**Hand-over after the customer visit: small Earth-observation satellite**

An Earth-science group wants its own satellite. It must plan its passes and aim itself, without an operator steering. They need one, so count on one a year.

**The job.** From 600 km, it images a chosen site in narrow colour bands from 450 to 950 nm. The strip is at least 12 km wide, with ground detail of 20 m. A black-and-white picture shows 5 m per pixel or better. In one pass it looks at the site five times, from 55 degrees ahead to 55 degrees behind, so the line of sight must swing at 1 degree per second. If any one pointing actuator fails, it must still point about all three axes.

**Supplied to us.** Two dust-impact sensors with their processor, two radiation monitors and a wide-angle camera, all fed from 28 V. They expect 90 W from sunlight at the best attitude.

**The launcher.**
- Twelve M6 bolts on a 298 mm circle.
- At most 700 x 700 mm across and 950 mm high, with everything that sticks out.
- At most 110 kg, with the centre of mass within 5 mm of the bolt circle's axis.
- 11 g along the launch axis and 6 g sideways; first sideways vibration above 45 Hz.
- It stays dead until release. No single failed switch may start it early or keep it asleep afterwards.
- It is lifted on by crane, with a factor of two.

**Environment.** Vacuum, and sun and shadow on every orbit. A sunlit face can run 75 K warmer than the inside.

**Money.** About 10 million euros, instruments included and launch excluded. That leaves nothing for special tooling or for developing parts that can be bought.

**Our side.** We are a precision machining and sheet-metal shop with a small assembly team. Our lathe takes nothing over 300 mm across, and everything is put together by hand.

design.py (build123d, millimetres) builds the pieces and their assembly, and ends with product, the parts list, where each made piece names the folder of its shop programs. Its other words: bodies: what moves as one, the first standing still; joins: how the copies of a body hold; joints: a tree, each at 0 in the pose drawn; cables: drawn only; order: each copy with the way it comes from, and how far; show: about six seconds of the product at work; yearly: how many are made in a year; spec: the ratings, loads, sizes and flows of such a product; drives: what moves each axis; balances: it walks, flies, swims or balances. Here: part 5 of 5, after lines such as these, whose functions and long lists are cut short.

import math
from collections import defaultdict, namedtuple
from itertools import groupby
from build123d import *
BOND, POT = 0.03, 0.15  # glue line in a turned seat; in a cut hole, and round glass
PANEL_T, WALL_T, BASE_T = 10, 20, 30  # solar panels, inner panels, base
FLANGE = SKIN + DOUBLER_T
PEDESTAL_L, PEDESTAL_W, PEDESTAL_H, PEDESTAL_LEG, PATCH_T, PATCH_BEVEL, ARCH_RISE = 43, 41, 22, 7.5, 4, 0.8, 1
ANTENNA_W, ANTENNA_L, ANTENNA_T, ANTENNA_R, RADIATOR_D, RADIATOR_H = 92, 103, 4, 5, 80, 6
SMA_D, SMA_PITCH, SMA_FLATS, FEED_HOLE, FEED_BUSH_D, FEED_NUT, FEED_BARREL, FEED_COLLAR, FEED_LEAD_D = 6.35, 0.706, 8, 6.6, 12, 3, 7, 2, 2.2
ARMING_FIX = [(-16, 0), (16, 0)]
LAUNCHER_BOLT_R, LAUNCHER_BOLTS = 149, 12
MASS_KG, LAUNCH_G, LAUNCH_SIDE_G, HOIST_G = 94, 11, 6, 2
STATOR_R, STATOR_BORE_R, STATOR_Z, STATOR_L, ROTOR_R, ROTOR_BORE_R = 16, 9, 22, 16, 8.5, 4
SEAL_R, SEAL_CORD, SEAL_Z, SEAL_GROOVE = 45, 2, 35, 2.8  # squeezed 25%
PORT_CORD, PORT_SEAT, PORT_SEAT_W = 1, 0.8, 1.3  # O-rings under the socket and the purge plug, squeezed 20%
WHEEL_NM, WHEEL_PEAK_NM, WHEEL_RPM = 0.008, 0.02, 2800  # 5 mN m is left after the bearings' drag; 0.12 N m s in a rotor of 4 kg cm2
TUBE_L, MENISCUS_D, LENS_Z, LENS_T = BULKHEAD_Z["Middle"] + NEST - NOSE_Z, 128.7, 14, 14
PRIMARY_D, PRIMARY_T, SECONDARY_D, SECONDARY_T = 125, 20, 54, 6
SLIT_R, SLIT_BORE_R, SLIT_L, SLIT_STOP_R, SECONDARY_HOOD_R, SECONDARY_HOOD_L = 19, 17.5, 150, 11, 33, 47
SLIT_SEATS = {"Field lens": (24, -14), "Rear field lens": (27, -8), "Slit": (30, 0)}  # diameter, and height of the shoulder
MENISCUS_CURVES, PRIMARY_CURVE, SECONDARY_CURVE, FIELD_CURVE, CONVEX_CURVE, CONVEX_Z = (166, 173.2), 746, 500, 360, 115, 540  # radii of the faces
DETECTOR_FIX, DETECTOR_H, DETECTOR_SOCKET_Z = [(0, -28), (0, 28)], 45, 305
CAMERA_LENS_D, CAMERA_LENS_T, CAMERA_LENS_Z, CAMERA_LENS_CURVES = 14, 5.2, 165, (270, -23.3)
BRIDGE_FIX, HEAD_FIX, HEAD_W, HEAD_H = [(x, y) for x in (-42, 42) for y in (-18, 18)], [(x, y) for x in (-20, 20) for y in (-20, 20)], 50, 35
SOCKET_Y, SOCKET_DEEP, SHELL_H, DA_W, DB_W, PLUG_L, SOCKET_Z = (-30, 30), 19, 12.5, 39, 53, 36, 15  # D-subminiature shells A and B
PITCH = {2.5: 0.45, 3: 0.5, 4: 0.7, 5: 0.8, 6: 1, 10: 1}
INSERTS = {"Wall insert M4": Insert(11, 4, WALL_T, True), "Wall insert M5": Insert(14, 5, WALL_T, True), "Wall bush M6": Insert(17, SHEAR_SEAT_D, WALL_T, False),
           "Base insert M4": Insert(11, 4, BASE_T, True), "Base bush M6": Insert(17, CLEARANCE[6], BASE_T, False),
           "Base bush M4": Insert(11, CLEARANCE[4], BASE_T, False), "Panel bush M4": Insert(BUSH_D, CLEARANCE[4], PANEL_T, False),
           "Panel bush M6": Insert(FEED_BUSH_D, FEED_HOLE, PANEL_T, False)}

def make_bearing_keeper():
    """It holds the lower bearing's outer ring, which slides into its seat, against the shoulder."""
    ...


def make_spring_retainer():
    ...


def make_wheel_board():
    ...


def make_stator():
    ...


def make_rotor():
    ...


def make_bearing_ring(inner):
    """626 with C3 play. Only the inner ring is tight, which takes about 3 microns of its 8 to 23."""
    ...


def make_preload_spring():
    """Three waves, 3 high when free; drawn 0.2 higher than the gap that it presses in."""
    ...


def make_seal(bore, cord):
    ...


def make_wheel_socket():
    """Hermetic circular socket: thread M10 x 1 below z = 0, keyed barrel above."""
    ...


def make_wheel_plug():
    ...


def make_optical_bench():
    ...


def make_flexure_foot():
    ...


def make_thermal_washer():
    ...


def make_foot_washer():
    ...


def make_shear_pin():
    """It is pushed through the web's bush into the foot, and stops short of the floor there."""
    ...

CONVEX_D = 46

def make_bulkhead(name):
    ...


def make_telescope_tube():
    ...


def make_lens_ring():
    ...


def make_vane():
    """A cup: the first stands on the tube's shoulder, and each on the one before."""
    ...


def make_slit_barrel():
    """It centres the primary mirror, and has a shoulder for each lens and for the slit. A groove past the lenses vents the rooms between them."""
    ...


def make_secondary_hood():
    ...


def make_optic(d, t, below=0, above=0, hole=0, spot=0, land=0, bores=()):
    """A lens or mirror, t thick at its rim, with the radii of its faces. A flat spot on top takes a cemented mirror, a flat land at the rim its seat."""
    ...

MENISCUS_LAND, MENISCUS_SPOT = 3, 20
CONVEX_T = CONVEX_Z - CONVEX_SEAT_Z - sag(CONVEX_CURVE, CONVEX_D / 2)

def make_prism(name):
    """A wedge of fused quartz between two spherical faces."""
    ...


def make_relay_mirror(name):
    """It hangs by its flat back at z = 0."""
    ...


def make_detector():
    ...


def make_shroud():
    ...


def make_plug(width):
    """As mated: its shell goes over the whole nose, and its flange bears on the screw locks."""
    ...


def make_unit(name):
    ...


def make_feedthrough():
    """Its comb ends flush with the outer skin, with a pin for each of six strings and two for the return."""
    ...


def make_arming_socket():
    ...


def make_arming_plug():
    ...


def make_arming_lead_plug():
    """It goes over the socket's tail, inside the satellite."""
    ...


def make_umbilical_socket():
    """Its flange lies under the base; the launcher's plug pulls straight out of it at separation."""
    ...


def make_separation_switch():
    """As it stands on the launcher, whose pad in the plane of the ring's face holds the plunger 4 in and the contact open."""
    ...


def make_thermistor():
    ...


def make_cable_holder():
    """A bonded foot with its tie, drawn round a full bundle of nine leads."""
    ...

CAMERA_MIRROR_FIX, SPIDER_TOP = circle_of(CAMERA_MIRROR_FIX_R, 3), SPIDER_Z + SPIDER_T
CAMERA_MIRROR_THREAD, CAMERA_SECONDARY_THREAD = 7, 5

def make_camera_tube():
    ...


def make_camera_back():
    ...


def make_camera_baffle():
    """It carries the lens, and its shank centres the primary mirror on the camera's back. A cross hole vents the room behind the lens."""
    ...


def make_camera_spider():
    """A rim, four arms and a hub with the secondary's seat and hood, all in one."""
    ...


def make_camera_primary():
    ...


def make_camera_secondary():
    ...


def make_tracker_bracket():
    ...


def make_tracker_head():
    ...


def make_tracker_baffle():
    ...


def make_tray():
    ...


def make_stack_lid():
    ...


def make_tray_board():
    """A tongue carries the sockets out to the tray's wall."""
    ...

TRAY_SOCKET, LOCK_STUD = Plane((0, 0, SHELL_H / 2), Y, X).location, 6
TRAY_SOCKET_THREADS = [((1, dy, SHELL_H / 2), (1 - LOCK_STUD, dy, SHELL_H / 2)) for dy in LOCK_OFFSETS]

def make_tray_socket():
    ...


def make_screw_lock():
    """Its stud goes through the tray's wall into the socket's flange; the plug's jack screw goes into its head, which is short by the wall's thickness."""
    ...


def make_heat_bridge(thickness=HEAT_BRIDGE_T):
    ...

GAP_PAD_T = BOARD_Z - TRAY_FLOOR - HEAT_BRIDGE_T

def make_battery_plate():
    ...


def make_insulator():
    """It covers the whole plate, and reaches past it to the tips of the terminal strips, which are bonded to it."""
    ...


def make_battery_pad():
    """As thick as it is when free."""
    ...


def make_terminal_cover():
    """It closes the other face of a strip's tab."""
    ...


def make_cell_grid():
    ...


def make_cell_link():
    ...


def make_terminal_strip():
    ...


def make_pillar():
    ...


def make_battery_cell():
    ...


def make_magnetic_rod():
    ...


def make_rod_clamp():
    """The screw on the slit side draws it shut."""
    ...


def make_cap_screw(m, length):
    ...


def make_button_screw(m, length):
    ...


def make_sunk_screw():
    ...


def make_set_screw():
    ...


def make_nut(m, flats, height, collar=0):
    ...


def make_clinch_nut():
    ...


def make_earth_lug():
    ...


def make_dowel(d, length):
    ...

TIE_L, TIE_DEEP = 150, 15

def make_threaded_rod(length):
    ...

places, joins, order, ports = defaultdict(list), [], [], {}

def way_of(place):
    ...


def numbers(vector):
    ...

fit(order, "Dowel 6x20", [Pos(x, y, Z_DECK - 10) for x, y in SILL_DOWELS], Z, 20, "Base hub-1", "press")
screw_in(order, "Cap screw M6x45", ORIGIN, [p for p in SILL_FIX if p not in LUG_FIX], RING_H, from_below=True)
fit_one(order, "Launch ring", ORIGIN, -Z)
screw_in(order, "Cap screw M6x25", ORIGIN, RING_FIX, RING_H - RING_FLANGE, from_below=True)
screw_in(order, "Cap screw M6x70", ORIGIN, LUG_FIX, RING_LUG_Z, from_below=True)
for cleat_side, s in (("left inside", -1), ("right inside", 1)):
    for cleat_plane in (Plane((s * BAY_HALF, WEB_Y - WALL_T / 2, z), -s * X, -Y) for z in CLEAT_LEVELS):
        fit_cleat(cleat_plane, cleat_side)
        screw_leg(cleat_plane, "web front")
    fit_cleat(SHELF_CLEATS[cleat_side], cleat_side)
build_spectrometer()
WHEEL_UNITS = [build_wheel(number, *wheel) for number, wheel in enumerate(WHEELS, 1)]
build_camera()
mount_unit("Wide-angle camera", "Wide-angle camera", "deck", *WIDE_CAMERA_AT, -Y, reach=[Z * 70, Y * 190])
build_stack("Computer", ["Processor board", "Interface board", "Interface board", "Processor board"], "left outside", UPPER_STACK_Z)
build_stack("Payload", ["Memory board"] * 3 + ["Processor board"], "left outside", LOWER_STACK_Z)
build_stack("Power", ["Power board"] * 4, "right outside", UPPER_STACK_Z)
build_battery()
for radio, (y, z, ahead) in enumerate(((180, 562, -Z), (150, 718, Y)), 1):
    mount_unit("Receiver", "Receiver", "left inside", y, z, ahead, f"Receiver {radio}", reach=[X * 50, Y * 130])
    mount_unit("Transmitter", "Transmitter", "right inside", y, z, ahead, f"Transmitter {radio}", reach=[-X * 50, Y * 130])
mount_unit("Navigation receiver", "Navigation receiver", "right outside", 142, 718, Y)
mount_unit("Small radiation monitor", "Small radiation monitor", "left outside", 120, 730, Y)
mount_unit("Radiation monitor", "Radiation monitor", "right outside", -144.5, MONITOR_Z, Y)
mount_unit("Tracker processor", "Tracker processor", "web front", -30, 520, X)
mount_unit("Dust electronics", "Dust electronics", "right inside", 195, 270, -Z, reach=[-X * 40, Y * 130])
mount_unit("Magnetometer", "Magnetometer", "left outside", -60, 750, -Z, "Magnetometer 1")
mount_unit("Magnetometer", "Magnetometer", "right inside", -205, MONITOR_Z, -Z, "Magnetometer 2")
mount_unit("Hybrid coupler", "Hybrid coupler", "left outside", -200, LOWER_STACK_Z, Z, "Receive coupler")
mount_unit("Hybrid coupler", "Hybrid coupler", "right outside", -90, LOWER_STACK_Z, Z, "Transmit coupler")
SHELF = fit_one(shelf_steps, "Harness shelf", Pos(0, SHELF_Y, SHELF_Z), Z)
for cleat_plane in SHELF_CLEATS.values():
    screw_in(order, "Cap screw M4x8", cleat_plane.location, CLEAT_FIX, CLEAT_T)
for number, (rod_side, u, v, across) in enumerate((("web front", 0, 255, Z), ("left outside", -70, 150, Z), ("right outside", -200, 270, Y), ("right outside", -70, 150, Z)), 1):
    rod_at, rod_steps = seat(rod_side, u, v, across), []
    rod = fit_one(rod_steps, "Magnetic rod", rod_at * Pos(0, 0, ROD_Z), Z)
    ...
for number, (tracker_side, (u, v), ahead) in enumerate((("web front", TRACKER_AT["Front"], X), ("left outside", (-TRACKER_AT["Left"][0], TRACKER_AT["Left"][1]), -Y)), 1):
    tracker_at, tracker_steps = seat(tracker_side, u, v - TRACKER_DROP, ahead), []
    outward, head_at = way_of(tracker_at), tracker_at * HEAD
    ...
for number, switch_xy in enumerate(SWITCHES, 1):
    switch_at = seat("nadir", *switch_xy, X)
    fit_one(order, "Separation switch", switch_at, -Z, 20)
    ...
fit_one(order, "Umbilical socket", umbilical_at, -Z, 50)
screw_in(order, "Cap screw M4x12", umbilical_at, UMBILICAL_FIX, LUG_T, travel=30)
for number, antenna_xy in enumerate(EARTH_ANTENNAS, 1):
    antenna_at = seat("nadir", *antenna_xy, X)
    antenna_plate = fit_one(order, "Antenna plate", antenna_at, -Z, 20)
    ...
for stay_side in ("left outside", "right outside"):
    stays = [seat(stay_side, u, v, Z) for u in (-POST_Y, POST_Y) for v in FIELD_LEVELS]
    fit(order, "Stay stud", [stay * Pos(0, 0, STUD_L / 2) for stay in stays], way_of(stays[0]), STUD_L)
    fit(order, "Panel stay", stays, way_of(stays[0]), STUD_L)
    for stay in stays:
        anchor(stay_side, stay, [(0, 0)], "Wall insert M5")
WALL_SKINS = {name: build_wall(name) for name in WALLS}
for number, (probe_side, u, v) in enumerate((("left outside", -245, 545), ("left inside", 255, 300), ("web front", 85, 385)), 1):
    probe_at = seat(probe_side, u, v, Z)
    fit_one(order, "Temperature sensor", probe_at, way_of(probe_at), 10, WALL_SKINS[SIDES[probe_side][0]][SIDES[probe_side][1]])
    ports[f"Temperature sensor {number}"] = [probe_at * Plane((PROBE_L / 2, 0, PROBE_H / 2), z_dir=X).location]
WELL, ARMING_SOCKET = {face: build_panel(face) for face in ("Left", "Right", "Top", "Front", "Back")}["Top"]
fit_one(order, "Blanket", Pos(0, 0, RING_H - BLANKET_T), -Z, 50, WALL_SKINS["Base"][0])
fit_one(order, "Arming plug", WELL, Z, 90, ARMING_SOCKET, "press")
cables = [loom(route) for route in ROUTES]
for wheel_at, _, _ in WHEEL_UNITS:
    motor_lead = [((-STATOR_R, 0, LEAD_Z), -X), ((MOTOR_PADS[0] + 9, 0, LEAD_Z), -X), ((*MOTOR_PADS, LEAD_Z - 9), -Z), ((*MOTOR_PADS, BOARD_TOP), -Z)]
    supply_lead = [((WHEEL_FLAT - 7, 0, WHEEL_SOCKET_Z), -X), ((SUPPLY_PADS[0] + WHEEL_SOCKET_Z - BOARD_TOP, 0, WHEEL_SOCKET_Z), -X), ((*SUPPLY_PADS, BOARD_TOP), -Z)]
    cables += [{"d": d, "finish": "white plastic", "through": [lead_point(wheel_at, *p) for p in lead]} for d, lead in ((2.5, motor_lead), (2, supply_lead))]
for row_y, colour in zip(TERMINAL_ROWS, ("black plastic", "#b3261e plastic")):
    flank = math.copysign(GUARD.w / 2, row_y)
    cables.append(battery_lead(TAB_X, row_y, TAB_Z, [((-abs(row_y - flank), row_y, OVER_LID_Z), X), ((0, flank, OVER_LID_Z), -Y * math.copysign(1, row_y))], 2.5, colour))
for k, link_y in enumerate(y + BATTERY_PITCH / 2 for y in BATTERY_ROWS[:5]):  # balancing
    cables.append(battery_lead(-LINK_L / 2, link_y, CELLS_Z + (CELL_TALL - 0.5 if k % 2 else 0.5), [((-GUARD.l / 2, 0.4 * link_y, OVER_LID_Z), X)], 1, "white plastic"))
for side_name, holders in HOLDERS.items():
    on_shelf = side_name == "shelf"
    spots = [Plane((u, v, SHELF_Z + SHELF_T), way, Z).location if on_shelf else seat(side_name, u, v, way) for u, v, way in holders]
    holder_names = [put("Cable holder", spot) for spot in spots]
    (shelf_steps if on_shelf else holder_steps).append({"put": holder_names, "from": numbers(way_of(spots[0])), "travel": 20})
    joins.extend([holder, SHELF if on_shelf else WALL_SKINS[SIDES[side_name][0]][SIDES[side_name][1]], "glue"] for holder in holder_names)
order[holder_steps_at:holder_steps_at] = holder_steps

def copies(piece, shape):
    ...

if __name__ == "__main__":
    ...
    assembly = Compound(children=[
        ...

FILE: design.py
        *copies("Wheel board", make_wheel_board()),  # Wheel board
        *copies("Stator", make_stator()),  # Stator
        *copies("Rotor", make_rotor()),  # Rotor
        *copies("Bearing inner ring", make_bearing_ring(inner=True)),  # Bearing inner ring
        *copies("Bearing outer ring", make_bearing_ring(inner=False)),  # Bearing outer ring
        *copies("Preload spring", make_preload_spring()),  # Preload spring
        *copies("O-ring", make_seal(2 * SEAL_R, SEAL_CORD)),  # O-ring
        *copies("Socket seal", make_seal(10, PORT_CORD)),  # Socket seal
        *copies("Purge seal", make_seal(5, PORT_CORD)),  # Purge seal
        *copies("Spring retainer", make_spring_retainer()),  # Spring retainer
        *copies("Bearing keeper", make_bearing_keeper()),  # Bearing keeper
        *copies("Tie rod", make_threaded_rod(TIE_L)),  # Tie rod
        *copies("Tie nut", make_nut(5, 8, 4.7, collar=1.5)),  # Tie nut
        *copies("Clinch nut M4", make_clinch_nut()),  # Clinch nut M4
        *copies("Earth lug", make_earth_lug()),  # Earth lug
        *copies("Hub nut", make_nut(6, 10, 5.2, collar=1.8)),  # Hub nut
        *copies("Set screw M3x5", make_set_screw()),  # Set screw M3x5
        *copies("Purge plug", make_button_screw(5, 6)),  # Purge plug
        *copies("Wheel socket", make_wheel_socket()),  # Wheel socket
        *copies("Wheel plug", make_wheel_plug()),  # Wheel plug
        *copies("Optical bench", make_optical_bench()),  # Optical bench
        *copies("Flexure foot", make_flexure_foot()),  # Flexure foot
        *copies("Thermal washer", make_thermal_washer()),  # Thermal washer
        *copies("Foot washer", make_foot_washer()),  # Foot washer
        *copies("Shear pin", make_shear_pin()),  # Shear pin
        *copies("Front bulkhead", make_bulkhead("Front")),  # Front bulkhead
        *copies("Middle bulkhead", make_bulkhead("Middle")),  # Middle bulkhead
        *copies("Prism bulkhead", make_bulkhead("Prism")),  # Prism bulkhead
        *copies("End bulkhead", make_bulkhead("End")),  # End bulkhead
        *copies("Telescope tube", make_telescope_tube()),  # Telescope tube
        *copies("Lens ring", make_lens_ring()),  # Lens ring
        *copies("Vane", make_vane()),  # Vane
        *copies("Slit barrel", make_slit_barrel()),  # Slit barrel
        *copies("Secondary hood", make_secondary_hood()),  # Secondary hood
        *copies("Shroud", make_shroud()),  # Shroud
        *copies("Meniscus lens", make_optic(MENISCUS_D, LENS_T, *MENISCUS_CURVES, spot=MENISCUS_SPOT, land=MENISCUS_LAND)),  # Meniscus lens
        *copies("Secondary mirror", make_optic(SECONDARY_D, SECONDARY_T, above=SECONDARY_CURVE)),  # Secondary mirror
        *copies("Primary mirror", make_optic(PRIMARY_D, PRIMARY_T, above=-PRIMARY_CURVE, hole=2 * (SLIT_R + BOND))),  # Primary mirror
        *copies("Field lens", make_optic(SLIT_SEATS["Field lens"][0], 3, above=FIELD_CURVE)),  # Field lens
        *copies("Rear field lens", make_optic(SLIT_SEATS["Rear field lens"][0], 3, above=FIELD_CURVE)),  # Rear field lens
        *copies("Slit", make_optic(SLIT_SEATS["Slit"][0], 2)),  # Slit
        *copies("First prism", make_prism("First prism")),  # First prism
        *copies("Second prism", make_prism("Second prism")),  # Second prism
        *copies("Convex mirror", make_optic(CONVEX_D, CONVEX_T, above=CONVEX_CURVE)),  # Convex mirror
        *copies("First relay mirror", make_relay_mirror("First relay mirror")),  # First relay mirror
        *copies("Second relay mirror", make_relay_mirror("Second relay mirror")),  # Second relay mirror
        *copies("Detector", make_detector()),  # Detector
        *copies("Camera tube", make_camera_tube()),  # Camera tube
        *copies("Camera back", make_camera_back()),  # Camera back
        *copies("Camera spider", make_camera_spider()),  # Camera spider
        *copies("Camera baffle", make_camera_baffle()),  # Camera baffle
        *copies("Camera secondary", make_camera_secondary()),  # Camera secondary
        *copies("Camera lens", make_optic(CAMERA_LENS_D, CAMERA_LENS_T, *CAMERA_LENS_CURVES)),  # Camera lens
        *copies("Camera primary", make_camera_primary()),  # Camera primary
        *copies("Camera head", make_unit("Camera head")),  # Camera head
        *copies("Wide-angle camera", make_unit("Wide-angle camera")),  # Wide-angle camera
        *copies("Transmitter", make_unit("Transmitter")),  # Transmitter
        *copies("Receiver", make_unit("Receiver")),  # Receiver
        *copies("Navigation receiver", make_unit("Navigation receiver")),  # Navigation receiver
        *copies("Tracker processor", make_unit("Tracker processor")),  # Tracker processor
        *copies("Dust electronics", make_unit("Dust electronics")),  # Dust electronics
        *copies("Magnetometer", make_unit("Magnetometer")),  # Magnetometer
        *copies("Radiation monitor", make_unit("Radiation monitor")),  # Radiation monitor
        *copies("Small radiation monitor", make_unit("Small radiation monitor")),  # Small radiation monitor
        *copies("Battery protection", make_unit("Battery protection")),  # Battery protection
        *copies("Hybrid coupler", make_unit("Hybrid coupler")),  # Hybrid coupler
        *copies("Tracker bracket", make_tracker_bracket()),  # Tracker bracket
        *copies("Tracker baffle", make_tracker_baffle()),  # Tracker baffle
        *copies("Tracker head", make_tracker_head()),  # Tracker head
        *copies("Tray", make_tray()),  # Tray
        *copies("Stack lid", make_stack_lid()),  # Stack lid
        *copies("Heat bridge", make_heat_bridge()),  # Heat bridge
        *copies("Gap pad", make_heat_bridge(GAP_PAD_T)),  # Gap pad
        *copies("Processor board", make_tray_board()),  # Processor board
        *copies("Interface board", make_tray_board()),  # Interface board
        *copies("Memory board", make_tray_board()),  # Memory board
        *copies("Power board", make_tray_board()),  # Power board
        *copies("Tray socket", make_tray_socket()),  # Tray socket
        *copies("Screw lock", make_screw_lock()),  # Screw lock
        *copies("Large plug", make_plug(DB_W)),  # Large plug
        *copies("Small plug", make_plug(DA_W)),  # Small plug
        *copies("Feedthrough", make_feedthrough()),  # Feedthrough
        *copies("Arming socket", make_arming_socket()),  # Arming socket
        *copies("Arming plug", make_arming_plug()),  # Arming plug
        *copies("Arming lead plug", make_arming_lead_plug()),  # Arming lead plug
        *copies("Separation switch", make_separation_switch()),  # Separation switch
        *copies("Umbilical socket", make_umbilical_socket()),  # Umbilical socket
        *copies("Temperature sensor", make_thermistor()),  # Temperature sensor
        *copies("Cable holder", make_cable_holder()),  # Cable holder
        *copies("Battery plate", make_battery_plate()),  # Battery plate
        *copies("Insulator", make_insulator()),  # Insulator
        *copies("Battery pad", make_battery_pad()),  # Battery pad

        *copies("Terminal cover", make_terminal_cover()),  # Terminal cover
        *copies("Cell grid", make_cell_grid()),  # Cell grid
        *copies("Cell link", make_cell_link()),  # Cell link
        *copies("Terminal strip", make_terminal_strip()),  # Terminal strip
        *copies("Pillar", make_pillar()),  # Pillar
        *copies("Battery cell", make_battery_cell()),  # Battery cell
        *copies("Magnetic rod", make_magnetic_rod()),  # Magnetic rod
        *copies("Rod clamp", make_rod_clamp()),  # Rod clamp
        *copies("Dowel 4x16", make_dowel(4, 16)),  # Dowel 4x16
        *copies("Dowel 6x20", make_dowel(6, 20)),  # Dowel 6x20
        *copies("Cap screw M2.5x6", make_cap_screw(2.5, 6)),  # Cap screw M2.5x6
        *copies("Cap screw M2.5x12", make_cap_screw(2.5, 12)),  # Cap screw M2.5x12
        *copies("Cap screw M3x6", make_cap_screw(3, 6)),  # Cap screw M3x6
        *copies("Cap screw M3x8", make_cap_screw(3, 8)),  # Cap screw M3x8
        *copies("Cap screw M3x10", make_cap_screw(3, 10)),  # Cap screw M3x10
        *copies("Cap screw M3x16", make_cap_screw(3, 16)),  # Cap screw M3x16
        *copies("Cap screw M4x8", make_cap_screw(4, 8)),  # Cap screw M4x8
        *copies("Cap screw M4x12", make_cap_screw(4, 12)),  # Cap screw M4x12
        *copies("Cap screw M4x14", make_cap_screw(4, 14)),  # Cap screw M4x14
        *copies("Cap screw M4x20", make_cap_screw(4, 20)),  # Cap screw M4x20
        *copies("Cap screw M4x35", make_cap_screw(4, 35)),  # Cap screw M4x35
        *copies("Cap screw M4x40", make_cap_screw(4, 40)),  # Cap screw M4x40
        *copies("Cap screw M4x50", make_cap_screw(4, 50)),  # Cap screw M4x50
        *copies("Cap screw M4x100", make_cap_screw(4, 100)),  # Cap screw M4x100
        *copies("Cap screw M5x8", make_cap_screw(5, 8)),  # Cap screw M5x8
        *copies("Cap screw M5x16", make_cap_screw(5, 16)),  # Cap screw M5x16
        *copies("Cap screw M6x25", make_cap_screw(6, 25)),  # Cap screw M6x25
        *copies("Cap screw M6x35", make_cap_screw(6, 35)),  # Cap screw M6x35
        *copies("Cap screw M6x45", make_cap_screw(6, 45)),  # Cap screw M6x45
        *copies("Cap screw M6x70", make_cap_screw(6, 70)),  # Cap screw M6x70
        *copies("Button screw M3x6", make_button_screw(3, 6)),  # Button screw M3x6
        *copies("Button screw M4x8", make_button_screw(4, 8)),  # Button screw M4x8
        *copies("Button screw M5x12", make_button_screw(5, 12)),  # Button screw M5x12
        *copies("Button screw M5x25", make_button_screw(5, 25)),  # Button screw M5x25
        *copies("Button screw M6x16", make_button_screw(6, 16)),  # Button screw M6x16
        *copies("Countersunk screw M3x10", make_sunk_screw()),  # Countersunk screw M3x10
    ])

# ================================================================ The product
AL6061, AL7075, AL5052, STAINLESS = "aluminium 6061-T6", "aluminium 7075-T6", "aluminium 5052-H32", "stainless steel 303"
TITANIUM = "titanium grade 2"  # commercially pure
FLEXURE_TITANIUM = "titanium grade 5"
LAMINATE = "phenolic laminate"
STRIP = "steel DC01"  # strip that is bought nickel plated
BARE = "aluminium"  # under a clear conversion coat
STEEL, GREY, BROWN, BOARD = "stainless steel", "titanium", "#8d6b3c plastic", "green plastic"
POLYIMIDE, GOLD_EDGE = "#ab9a62 paint", "#dcc232 paint"  # polyimide film and tape
ALODINE = "#c9b26a paint"  # chromate conversion coat
CELL_BLUE = "#7f83bd plastic"  # cover glass over the cells
PALE, BLACK, SLATE = "#c6d0d8 paint", "#15161a paint", "#4a5078 paint"


def made(name, material, finish):
    return {"folder": name.lower().replace(" ", "_"), "material": material, "finish": finish}


def bought(name, grams, material, finish, **more):
    return {"bought": name, "grams": grams, "material": material, "finish": finish, **more}


def thread(m, start, end, male=False):
    return {"male": male, "d": m, "pitch": PITCH[m], "from": list(start), "to": list(end)}


def sma_thread(z0, z1, male=True):
    return {"male": male, "d": SMA_D, "pitch": SMA_PITCH, "from": [0, 0, z0], "to": [0, 0, z1]}


def s_band_antenna(panel_t, grams):
    grip = ANTENNA_T + panel_t
    return bought(f"S-band patch antenna, copper on dielectric under polyimide, with an SMA bulkhead socket for a wall of {grip}", grams, "copper", "#8a5a16 paint",
                  threads=[sma_thread(-grip, -grip - FEED_NUT)])


def string_of(count, note=""):
    return bought(f"solar string of {count} GaAs/Ge cells under cover glass on carrier tiles{note}", 4 * count, "glass", CELL_BLUE)


def potted_insert(name, grams):
    d, bore, l, threaded = INSERTS[name]
    threads = {"threads": [thread(bore, (0, 0, 0), (0, 0, l))]} if threaded else {}
    return bought(f"potted honeycomb insert {d} x {l}, " + (f"locking thread M{bore}" if threaded else f"bore {bore}"), grams, "aluminium", BARE, **threads)


WHEEL_NAMES = [f"wheel {number}" for number in range(1, 5)]
product = {
    "name": "Earth-observation satellite",
    "yearly": 1,
    "pieces": {
        "Front outer skin": made("Front outer skin", AL7075, POLYIMIDE),
        "Front core": bought("honeycomb core 3/16-5056-0.0007, perforated, 9.4 thick", 125, "aluminium honeycomb", BARE),
        "Front inner skin": made("Front inner skin", AL7075, BARE),
        "Front liner": bought("multi-layer insulation blanket, 15 layers", 225, "polyimide", "#d9dadc paint"),
        "Front bus foil": bought("polyimide insulating film with silver bus tracks", 75, "polyimide", "#c9cbe6 plastic"),
        "Left outer skin": made("Left outer skin", AL7075, POLYIMIDE),
        "Left core": bought("honeycomb core 3/16-5056-0.0007, perforated, 9.4 thick", 120, "aluminium honeycomb", BARE),
        "Left inner skin": made("Left inner skin", AL7075, BLACK),
        "Left bus foil": bought("polyimide insulating film with silver bus tracks", 75, "polyimide", "#c9cbe6 plastic"),
        "Back outer skin": made("Back outer skin", AL7075, POLYIMIDE),
        "Back core": bought("honeycomb core 3/16-5056-0.0007, perforated, 9.4 thick", 130, "aluminium honeycomb", BARE),
        "Back inner skin": made("Back inner skin", AL7075, BARE),
        "Back liner": bought("multi-layer insulation blanket, 15 layers", 245, "polyimide", "#d9dadc paint"),
        "Back bus foil": bought("polyimide insulating film with silver bus tracks", 75, "polyimide", "#c9cbe6 plastic"),
        "Right outer skin": made("Right outer skin", AL7075, POLYIMIDE),
        "Right core": bought("honeycomb core 3/16-5056-0.0007, perforated, 9.4 thick", 125, "aluminium honeycomb", BARE),
        "Right inner skin": made("Right inner skin", AL7075, BLACK),
        "Right bus foil": bought("polyimide insulating film with silver bus tracks", 75, "polyimide", "#c9cbe6 plastic"),
        "Top outer skin": made("Top outer skin", AL7075, POLYIMIDE),
        "Top core": bought("honeycomb core 3/16-5056-0.0007, perforated, 9.4 thick", 90, "aluminium honeycomb", BARE),
        "Top inner skin": made("Top inner skin", AL7075, BARE),
        "Top liner": bought("multi-layer insulation blanket, 15 layers", 160, "polyimide", "#d9dadc paint"),
        "Top bus foil": bought("polyimide insulating film with silver bus tracks", 50, "polyimide", "#c9cbe6 plastic"),
        "Wide doubler": made("Wide doubler", AL6061, GOLD_EDGE),
        "Side doubler": made("Side doubler", AL6061, GOLD_EDGE),
        "Top doubler": made("Top doubler", AL6061, GOLD_EDGE),
        "String of 1": string_of(1),
        "String of 2": string_of(2),
        "String of 3": string_of(3),
        "String of 4": string_of(4),
        "String of 5": string_of(5),
        "String of 6": string_of(6),
        "String of 7": string_of(7),
        "String of 8": string_of(8),
        "String of 10": string_of(10),
        "String of 13": string_of(13),
        "String of 14": string_of(14),
        "String of 15": string_of(15),
        "String of 17": string_of(17),
        "String of 17 front": string_of(17, ", two of them pierced"),
        "String of 17 side": string_of(17, ", two of them pierced"),
        "String of 13 side": string_of(13, ", two of them pierced"),
        "Test cells": bought("coupon of 15 solar cells 20 x 24 under cover glass", 20, "glass", "#948fd0 plastic"),
        "Field bush": made("Field bush", AL6061, BARE),
        "Flanged field bush": made("Flanged field bush", AL6061, BARE),
        "Antenna pedestal": made("Antenna pedestal", AL6061, PALE),
        "Ceramic patch": bought("GPS L1 ceramic patch antenna 43 x 41 with its semi-rigid lead and SMA bulkhead socket", 32, "ceramic", PALE,
                                threads=[sma_thread(-PEDESTAL_H - FLANGE, -PEDESTAL_H - FLANGE - FEED_NUT)]),
        "Antenna plate": made("Antenna plate", AL6061, PALE),
        "Radiator": s_band_antenna(PANEL_T, 49),
        "Earth radiator": s_band_antenna(BASE_T, 53),
        "Socket nut": bought("SMA bulkhead nut 1/4-36 with its toothed washer", 0.6, "brass", "gold", threads=[sma_thread(0, FEED_NUT, male=False)]),
        "Coax plug": bought("SMA plug", 3, "brass", "gold"),
        "Sensor frame": made("Sensor frame", AL6061, PALE),
        "Dust sensor": bought("foil dust impact sensor", 560, "aluminium", BLACK),
        "Bezel": made("Bezel", AL5052, BLACK),
        "Tracker hood": made("Tracker hood", AL5052, BLACK),
        "Monitor hood": made("Monitor hood", AL5052, SLATE),
        "Monitor plate": made("Monitor plate", AL6061, POLYIMIDE),
        "Plug well": made("Plug well", AL5052, SLATE),
        "Hood seal": bought("black closed-cell silicone foam sealing tape, 3 x 6", 3, "silicone foam", BLACK),
        "Launch ring": made("Launch ring", AL7075, BARE),
        "Corner post A": made("Corner post A", AL6061, BARE),
        "Corner post B": made("Corner post B", AL6061, BARE),
        "Left rail": made("Left rail", AL6061, BARE),
        "Front rail": made("Front rail", AL6061, BARE),
        "Right rail": made("Right rail", AL6061, BARE),
        "Back rail": made("Back rail", AL6061, BARE),
        "Long base bar": made("Long base bar", AL6061, BARE),
        "Short base bar": made("Short base bar", AL6061, BARE),
        "Base hub": made("Base hub", AL6061, BARE),
        "Hub core": bought("honeycomb core 1/8-5056-0.001, perforated, 28.8 thick", 59, "aluminium honeycomb", BARE),
        "Wall sill": made("Wall sill", AL6061, BARE),
        "Web sill": made("Web sill", AL6061, BARE),
        "Base skin": made("Base skin", AL7075, BARE),
        "Base core": bought("honeycomb core 1/8-5056-0.002, perforated, 28.8 thick", 740, "aluminium honeycomb", BARE),
        "Left wall skin": made("Left wall skin", AL7075, BLACK),
        "Left wall core": bought("honeycomb core 1/8-5056-0.001, perforated, 19 thick", 528, "aluminium honeycomb", BARE),
        "Right wall skin": made("Right wall skin", AL7075, BLACK),
        "Right wall core": bought("honeycomb core 1/8-5056-0.001, perforated, 19 thick", 528, "aluminium honeycomb", BARE),
        "Web skin": made("Web skin", AL7075, BARE),
        "Web core": bought("honeycomb core 1/8-5056-0.001, perforated, 18.4 thick", 231, "aluminium honeycomb", BARE),
        "Wall insert M4": potted_insert("Wall insert M4", 5),
        "Wall insert M5": potted_insert("Wall insert M5", 8),
        "Wall bush M6": potted_insert("Wall bush M6", 9),
        "Base insert M4": potted_insert("Base insert M4", 7),
        "Base bush M4": potted_insert("Base bush M4", 7),
        "Base bush M6": potted_insert("Base bush M6", 16),
        "Panel bush M4": potted_insert("Panel bush M4", 1.5),
        "Panel bush M6": potted_insert("Panel bush M6", 2),
        "Cleat": made("Cleat", AL6061, BARE),
        "Front edge slide": made("Front edge slide", AL7075, BARE),
        "Back edge slide": made("Back edge slide", AL7075, BARE),
        "Slide nut": made("Slide nut", STAINLESS, STEEL),  # it runs on a dry film of molybdenum disulphide
        "Panel stay": made("Panel stay", AL6061, BARE),
        "Stay stud": {"bought": "ROD M5x20", "finish": "stainless steel"},
        "Harness eyelet": made("Harness eyelet", AL6061, BARE),
        "Harness shelf": made("Harness shelf", AL6061, BARE),
        "Blanket": bought("multi-layer insulation blanket, 20 layers", 180, "polyimide", POLYIMIDE),
        "Wheel bracket": made("Wheel bracket", AL6061, BARE),
        "Wheel base": made("Wheel base", AL6061, BARE),
        "Motor tower": made("Motor tower", AL6061, BARE),
        "Bearing cap": made("Bearing cap", AL6061, BARE),
        "Wheel shaft": made("Wheel shaft", STAINLESS, STEEL),
        "Hub spacer": made("Hub spacer", STAINLESS, STEEL),
        "Flywheel": made("Flywheel", STAINLESS, STEEL),
        "Wheel cover": made("Wheel cover", AL6061, BARE),
        "Wheel board": made("Wheel board", "FR4", BOARD),
        "Stator": bought("frameless brushless motor 32 x 16, 8 poles, 3 Hall sensors, 28 V 0.3 A, 8 mNm continuous, 20 mNm peak", 58, "steel", "copper"),
        "Rotor": bought("frameless brushless motor 32 x 16, 8 poles, 3 Hall sensors, 28 V 0.3 A, 8 mNm continuous, 20 mNm peak", 20, "steel", "dark grey paint"),
        "Bearing inner ring": {"bought": "BEARING 626", "finish": "stainless steel"},  # with C3 play
        "Bearing outer ring": {"bought": "BEARING 626", "finish": "stainless steel"},
        "Preload spring": bought("wave spring washer for a 626 bearing, 14.6 x 18.6, 3 high, 50 N at 1.6", 0.2, "stainless spring steel 301", STEEL, flexible=True),
        "O-ring": {"bought": "ORING 90x2", "material": "rubber FKM"},
        "Socket seal": {"bought": "ORING 10x1", "material": "rubber FKM"},
        "Purge seal": {"bought": "ORING 5x1", "material": "rubber FKM"},
        "Spring retainer": made("Spring retainer", "stainless steel 304", STEEL),
        "Bearing keeper": made("Bearing keeper", "stainless steel 304", STEEL),
        "Tie rod": {"bought": "ROD M5x150", "finish": "stainless steel"},
        "Tie nut": {"bought": "ISO7040 M5", "finish": "stainless steel"},
        "Clinch nut M4": {"bought": "CLINCH M4", "finish": "stainless steel"},
        "Earth lug": bought("crimp ring terminal M5 for 2.5 mm2, nickel plated", 1.5, "copper", "nickel"),
        "Hub nut": {"bought": "ISO7040 M6", "finish": "stainless steel"},
        "Set screw M3x5": {"bought": "ISO4026 M3x5", "finish": "stainless steel"},
        "Purge plug": {"bought": "ISO7380 M5x6", "finish": "stainless steel"},
        "Wheel socket": bought("hermetic circular socket, 4 pins, 3 A", 9, "stainless steel", STEEL, threads=[thread(10, (0, 0, 0), (0, 0, -7), male=True)]),
        "Wheel plug": bought("keyed push-pull elbow plug, 4 pins, 3 A", 16, "brass", STEEL),
        "Optical bench": made("Optical bench", TITANIUM, GREY),
        "Flexure foot": made("Flexure foot", FLEXURE_TITANIUM, GREY),
        "Thermal washer": made("Thermal washer", LAMINATE, BROWN),
        "Foot washer": made("Foot washer", LAMINATE, BROWN),
        "Shear pin": made("Shear pin", TITANIUM, GREY),
        "Front bulkhead": made("Front bulkhead", TITANIUM, GREY),
        "Middle bulkhead": made("Middle bulkhead", TITANIUM, GREY),
        "Prism bulkhead": made("Prism bulkhead", TITANIUM, GREY),
        "End bulkhead": made("End bulkhead", TITANIUM, GREY),
        "Telescope tube": made("Telescope tube", TITANIUM, GREY),
        "Lens ring": made("Lens ring", AL6061, BLACK),
        "Vane": made("Vane", AL6061, BLACK),
        "Slit barrel": made("Slit barrel", AL6061, BLACK),
        "Secondary hood": made("Secondary hood", AL6061, BLACK),
        "Shroud": made("Shroud", TITANIUM, BLACK),
        "Meniscus lens": bought("fused quartz meniscus lens, 120 clear, for a telescope of 746 focal length", 400, "glass", "clear"),
        "Secondary mirror": bought("convex spherical mirror 54 of fused quartz", 32, "glass", "chrome"),
        "Primary mirror": bought("concave spherical mirror 125, bored", 520, "glass", "chrome"),
        "Field lens": bought("fused quartz lens 24", 3, "glass", "clear"),
        "Rear field lens": bought("fused quartz lens 27", 4, "glass", "clear"),
        "Slit": bought("chromium-on-quartz optical slit, 22 microns x 17", 3, "glass", "clear"),
        "First prism": bought("curved fused quartz prism, first", 140, "glass", "clear"),
        "Second prism": bought("curved fused quartz prism, second", 200, "glass", "clear"),
        "Convex mirror": bought("convex spherical mirror 46", 58, "glass", "chrome"),
        "First relay mirror": bought("concave spherical mirror 76 x 92", 405, "glass", "chrome"),
        "Second relay mirror": bought("concave spherical mirror 84 x 106", 525, "glass", "chrome"),
        "Detector": bought("area CCD detector head with video electronics, 28 V 8 W", 550, "aluminium", BLACK, threads=[thread(4, (x, y, 0), (x, y, -10)) for x, y in DETECTOR_FIX]),
        "Camera tube": made("Camera tube", AL6061, BLACK),
        "Camera back": made("Camera back", AL6061, BLACK),
        "Camera spider": made("Camera spider", AL6061, BLACK),
        "Camera baffle": made("Camera baffle", AL6061, BLACK),
        "Camera secondary": bought("convex mirror 28, conic -3.8, diamond-turned in 6061", 10, "aluminium", "chrome", threads=[thread(3, (0, 0, 0), (0, 0, CAMERA_SECONDARY_THREAD))]),
        "Camera lens": bought("negative cemented achromat 14, SF2 and BK7, focal length -51", 2, "glass", "clear"),
        "Camera primary": bought("paraboloid mirror 115, bored, diamond-turned in 6061, for a telescope of 2300 focal length", 360, "aluminium", "chrome",
                                 threads=[thread(3, (x, y, 0), (x, y, CAMERA_MIRROR_THREAD)) for x, y in CAMERA_MIRROR_FIX]),
        "Camera head": bought("CCD camera head, 1024 x 1024 pixels of 14 microns, 28 V 2 W", 300, "aluminium", BLACK),
        "Wide-angle camera": bought("wide-angle CMOS camera, 28 V 2 W", 430, "aluminium", BLACK),
        "Transmitter": bought("S-band transmitter 1 Mbit/s, 28 V 10 W", 1050, "aluminium", ALODINE),
        "Receiver": bought("S-band receiver 4 kbit/s, 28 V 2 W", 850, "aluminium", ALODINE),
        "Navigation receiver": bought("GPS receiver for four antennas, 28 V 6 W", 1000, "aluminium", ALODINE),
        "Tracker processor": bought("star tracker processor for two heads, 28 V 7 W", 850, "aluminium", BLACK),
        "Dust electronics": bought("dust sensor processor, 28 V 3 W", 740, "aluminium", ALODINE),
        "Magnetometer": bought("three-axis fluxgate magnetometer, 0.3 W", 190, "aluminium", PALE),
        "Radiation monitor": bought("radiation monitor with shielded silicon detectors, 28 V 2 W", 2500, "aluminium", ALODINE),
        "Small radiation monitor": bought("scintillator radiation monitor, 28 V 1 W", 400, "aluminium", ALODINE),
        "Battery protection": bought("6S lithium-ion protection and balancing module with fuse and thermistor, 10 A", 160, "aluminium", BLACK),
        "Hybrid coupler": bought("S-band 3 dB hybrid coupler with four SMA sockets", 75, "aluminium", ALODINE),
        "Tracker bracket": made("Tracker bracket", AL6061, BARE),
        "Tracker baffle": made("Tracker baffle", AL6061, BLACK),
        "Tracker head": bought("star tracker camera head", 260, "aluminium", BLACK, threads=[thread(3, (x, y, 0), (x, y, -8)) for x, y in HEAD_FIX]),
        "Tray": made("Tray", AL6061, BLACK),
        "Stack lid": made("Stack lid", AL6061, BLACK),
        "Heat bridge": made("Heat bridge", AL6061, BARE),
        "Gap pad": bought("insulating thermal gap pad, 3 W/m K, 2 thick when free", 15, "silicone", PALE),
        "Processor board": made("Processor board", "FR4", BOARD),
        "Interface board": made("Interface board", "FR4", BOARD),
        "Memory board": made("Memory board", "FR4", BOARD),
        "Power board": made("Power board", "FR4", BOARD),
        "Tray socket": bought("D-subminiature DB-25 right-angle socket with threaded flange and board locks, 5 A a pin", 16, "steel", STEEL,
                              threads=[thread(3, *ends) for ends in TRAY_SOCKET_THREADS]),
        "Screw lock": bought("D-subminiature screw lock, M3, for a socket behind a panel of 1.6", 1, "stainless steel", STEEL, threads=[thread(3, (0, 0, 0), (0, 0, -LOCK_STUD), male=True)]),
        "Large plug": bought("D-subminiature DB-25 plug with a gold-plated brass shell, nickel-plated aluminium backshell and two jack screws", 40, "aluminium", "nickel"),
        "Small plug": bought("D-subminiature DA-15 plug with a gold-plated brass shell, nickel-plated aluminium backshell and two jack screws", 28, "aluminium", "nickel"),
        "Feedthrough": bought("solar panel feedthrough with DA-15 socket, string diodes and eight solder pins", 23, "PBT-GF30", BLACK),
        "Arming socket": bought("bayonet arming socket, 4 poles, 13 A", 35, "aluminium", BARE, threads=[thread(3, (x, y, 0), (x, y, -7)) for x, y in ARMING_FIX]),
        "Arming plug": bought("bayonet arming plug, 13 A", 15, "aluminium", SLATE),
        "Arming lead plug": bought("circular cable plug with a locking ring, 4 poles, 13 A", 20, "aluminium", BARE),
        "Separation switch": bought("sealed plunger switch 28 V 7 A, normally closed, opens after 1.5 of 6 travel", 45, "stainless steel", STEEL),
        "Umbilical socket": bought("pull-off umbilical socket, 12 poles, 5 A", 70, "aluminium", BARE),
        "Temperature sensor": bought("thermistor 10k in a bonding pad", 2, "epoxy", BLACK),
        "Cable holder": bought("bonded cable holder with tie", 1, "PA6", PALE),
        "Battery plate": made("Battery plate", AL6061, BARE),
        "Insulator": made("Insulator", LAMINATE, BROWN),
        "Battery pad": bought("soft open-cell silicone foam pad, 5 thick, 15 kPa at 30%", 16, "silicone foam", PALE),
        "Terminal cover": made("Terminal cover", LAMINATE, BROWN),
        "Cell grid": made("Cell grid", LAMINATE, BROWN),
        "Cell link": made("Cell link", STRIP, "nickel"),
        "Terminal strip": made("Terminal strip", STRIP, "nickel"),
        "Pillar": made("Pillar", AL6061, BARE),
        "Battery cell": bought("lithium-ion cell 18650, 3.6 V 1.5 Ah, in a nickel-plated steel can", 42, "steel", "nickel"),
        "Magnetic rod": bought("magnetic torque rod 5 A m2, copper on a nickel-iron core, 28 V 1 W", 330, "copper", BLACK),
        "Rod clamp": made("Rod clamp", AL6061, BARE),
        "Dowel 4x16": {"bought": "ISO2338 4x16", "finish": "stainless steel"},
        "Dowel 6x20": {"bought": "ISO2338 6x20", "finish": "stainless steel"},
        "Cap screw M2.5x6": {"bought": "ISO4762 M2.5x6", "finish": "stainless steel"},
        "Cap screw M2.5x12": {"bought": "ISO4762 M2.5x12", "finish": "stainless steel"},
        "Cap screw M3x6": {"bought": "ISO4762 M3x6", "finish": "stainless steel"},
        "Cap screw M3x8": {"bought": "ISO4762 M3x8", "finish": "stainless steel"},
        "Cap screw M3x10": {"bought": "ISO4762 M3x10", "finish": "stainless steel"},
        "Cap screw M3x16": {"bought": "ISO4762 M3x16", "finish": "stainless steel"},
        "Cap screw M4x8": {"bought": "ISO4762 M4x8", "finish": "stainless steel"},
        "Cap screw M4x12": {"bought": "ISO4762 M4x12", "finish": "stainless steel"},
        "Cap screw M4x14": {"bought": "ISO4762 M4x14", "finish": "stainless steel"},
        "Cap screw M4x20": {"bought": "ISO4762 M4x20", "finish": "stainless steel"},
        "Cap screw M4x35": {"bought": "ISO4762 M4x35", "finish": "stainless steel"},
        "Cap screw M4x40": {"bought": "ISO4762 M4x40", "finish": "stainless steel"},
        "Cap screw M4x50": {"bought": "ISO4762 M4x50", "finish": "stainless steel"},
        "Cap screw M4x100": {"bought": "ISO4762 M4x100", "finish": "stainless steel"},
        "Cap screw M5x8": {"bought": "ISO4762 M5x8", "finish": "stainless steel"},
        "Cap screw M5x16": {"bought": "ISO4762 M5x16", "finish": "stainless steel"},
        "Cap screw M6x25": {"bought": "ISO4762 M6x25", "finish": "stainless steel"},
        "Cap screw M6x35": {"bought": "ISO4762 M6x35", "finish": "stainless steel"},
        "Cap screw M6x45": {"bought": "ISO4762 M6x45", "finish": "stainless steel"},
        "Cap screw M6x70": {"bought": "ISO4762 M6x70", "finish": "stainless steel"},
        "Button screw M3x6": {"bought": "ISO7380 M3x6", "finish": "stainless steel"},
        "Button screw M4x8": {"bought": "ISO7380 M4x8", "finish": "stainless steel"},
        "Button screw M5x12": {"bought": "ISO7380 M5x12", "finish": "stainless steel"},
        "Button screw M5x25": {"bought": "ISO7380 M5x25", "finish": "stainless steel"},
        "Button screw M6x16": {"bought": "ISO7380 M6x16", "finish": "stainless steel"},
        "Countersunk screw M3x10": {"bought": "ISO10642 M3x10", "finish": "stainless steel"},
    },
    "bodies": {"bus": [], **{name: turning for name, (_, turning, _) in zip(WHEEL_NAMES, WHEEL_UNITS)}},
    # "glue" is epoxy; but silicone under the cells and the ceramic patches and wherever quartz meets metal, and tape under the blankets, washers and battery pad
    # "weld" is a spot weld. Screws that run in no locking insert or nut, the set screws and purge plugs too, are set in threadlocker
    "joins": joins,
    # Wheels 3 and 4 count their turn the other way round, which puts all four axes 109.5 degrees apart.
    "joints": [{"name": name, "type": "hinge", "on": "bus", "moves": name, "at": numbers((at * Pos(0, 0, STATOR_Z)).position), "axis": numbers(way_of(at) * sense)}
               for name, (at, _, _), sense in zip(WHEEL_NAMES, WHEEL_UNITS, (1, 1, -1, -1))],
    "drives": [{"joint": name, "by": [f"Stator-{k}", f"Rotor-{k}"], "rated": WHEEL_NM, "peak": WHEEL_PEAK_NM, "speed": WHEEL_RPM * 6, "brake": False}
               for k, name in enumerate(WHEEL_NAMES, 1)],
    "balances": True,  # it flies in orbit, where the whole bus turns against its wheels: 8 mN m and 1.4 degrees a second in pitch

    # Rails
    #   Array: on each panel the bus foil joins the runs of cells into three to six strings of about 36 V and 0.45 A, 57 to 100 W in full sun. Each panel has its
    #     own plug, string diodes, charge regulator and 6.3 A fuse on a power board, which holds it at its peak of power. Left and right, never lit together, share a board.
    #   Battery: 6 x 6 cells, 9 Ah, 18 to 24.5 V, 10 A fuse; through its protection module and two poles of the arming plug to the lead that chains the four power boards.
    #   Source: the battery rail behind the stop circuit, 5.2 A peak. It passes the arming plug's other two poles, and then either of two strings, each of two
    #     separation switches in series, spliced in the power boards' plugs. With the plug out, neither battery nor sunlight reaches a load;
    #     on the launcher no one switch can start the satellite, and in orbit no one switch can stop it.
    #   Umbilical: ground power to the source rail through a diode, a charging line to the fourth board's free regulator, and the power boards' data pair,
    #     over which the computers take software and give the battery's readings. None of its poles is live from inside.
    #   Bus: 28 V, 2.5 A from the step-up regulator of each power board, in sun and eclipse; four outlets, each with a switch, a resettable fuse and a diode, on unless held off.
    #     The first outlet holds 2.6 A, and 1.8 A warm in vacuum, for an interface board's peak of 1.6 A; the others hold 1.1 A.
    #     The fuses rise toward the battery: 0.75 A for a wheel, 2.6 A for its interface board, 6.3 A for the power board, 10 A for the battery.
    #     Boards 1 and 2 each feed one whole lane: a processor, an interface board, a receiver and a transmitter. Boards 3 and 4 are strapped, and both feed the instruments.
    #   Logic: 3.3 V, made on each board from the bus, and cut for a second if it draws more than 0.4 A, which clears a latch-up.
    #     Every board's ground meets its tray at the sockets' screw locks and the plugs' shells.
    #   Data: on each board, every RS-485 and LVDS pair passes a TVS array at its socket, which takes a discharge to that ground.
    #   Earth: the screw on top, its clinched nut, the top doubler, the right rail, and a lead of 2.5 mm2 to a tie rod of the power unit, which is the star point.
    # Loads
    #   Computers 1 and 4 are the two processors, strapped on all six links: to each interface board, the power boards, the payload processor,
    #     the first radios with the star tracker, and the second radios with the navigation receiver. One commands, and the other listens.
    #   Wheels 1 to 4: 28 V, 0.3 A peak and RS-485 in one loom. Computers 2 and 3, the interface boards, are strapped: each has a fused switch, a diode and a link
    #     for every wheel. Each wheel board drives its three phases and reads its three Hall sensors through the motor lead. They have no brake:
    #     the motor slows the rotor and returns 3 W at most, which a shunt clamp on the wheel board burns at 32 V. The controller reads that rail.
    #   Rods 1 to 4: bridges on the interface boards, 40 mA. Magnetometers and two temperature sensors: the interface boards; the third: the fourth power board.
    #   Radios, navigation receiver, tracker processor, spectrometer: a power pair from a power board, and a data lead from a processor or memory board.
    #     The spectrometer's has three LVDS pairs, 21 Mbit/s, into a store of 1.3 Gbit; 18 bands take 13 Mbit/s, and five views 655 Mbit.
    #   Memory boards: the payload processor's feed, looped on in their data leads. Cameras, radiation monitors, dust electronics: power and data from a memory board.
    #   Tracker heads and dust sensors: from their own processors. Through a coupler, each radio has an antenna toward the Earth and one on top.
    "cables": cables,
    "order": order,
    "show": [{"move": {"wheel 1": 720, "wheel 2": -720}, "seconds": 2}, {"move": {"wheel 3": 720, "wheel 4": -720}, "seconds": 2},
             {"move": {"wheel 1": 1440, "wheel 2": 0, "wheel 3": 0, "wheel 4": -1440}, "seconds": 2}],
    "spec": {"grams": 1000 * MASS_KG, "volts": 28, "watts": 90, "mates": [["Launch ring-1", f"PCD {2 * LAUNCHER_BOLT_R}"]],
             "loads": [{"on": copy, "newtons": round(9.81 * kg * g), "way": way} for copy, kg in (("Optical bench-1", 15), ("Stack lid-1", 6.7))
                       for g, way in ((LAUNCH_G, [0, 0, -1]), (LAUNCH_SIDE_G, [0, 1, 0]))] + [{"in": "Wheel cover-1", "bar": 1}]
             + [{"on": rail + " rail-1", "newtons": round(9.81 * MASS_KG * HOIST_G / 2), "way": [0, 0, 1]} for rail in ("Left", "Right")]},
}
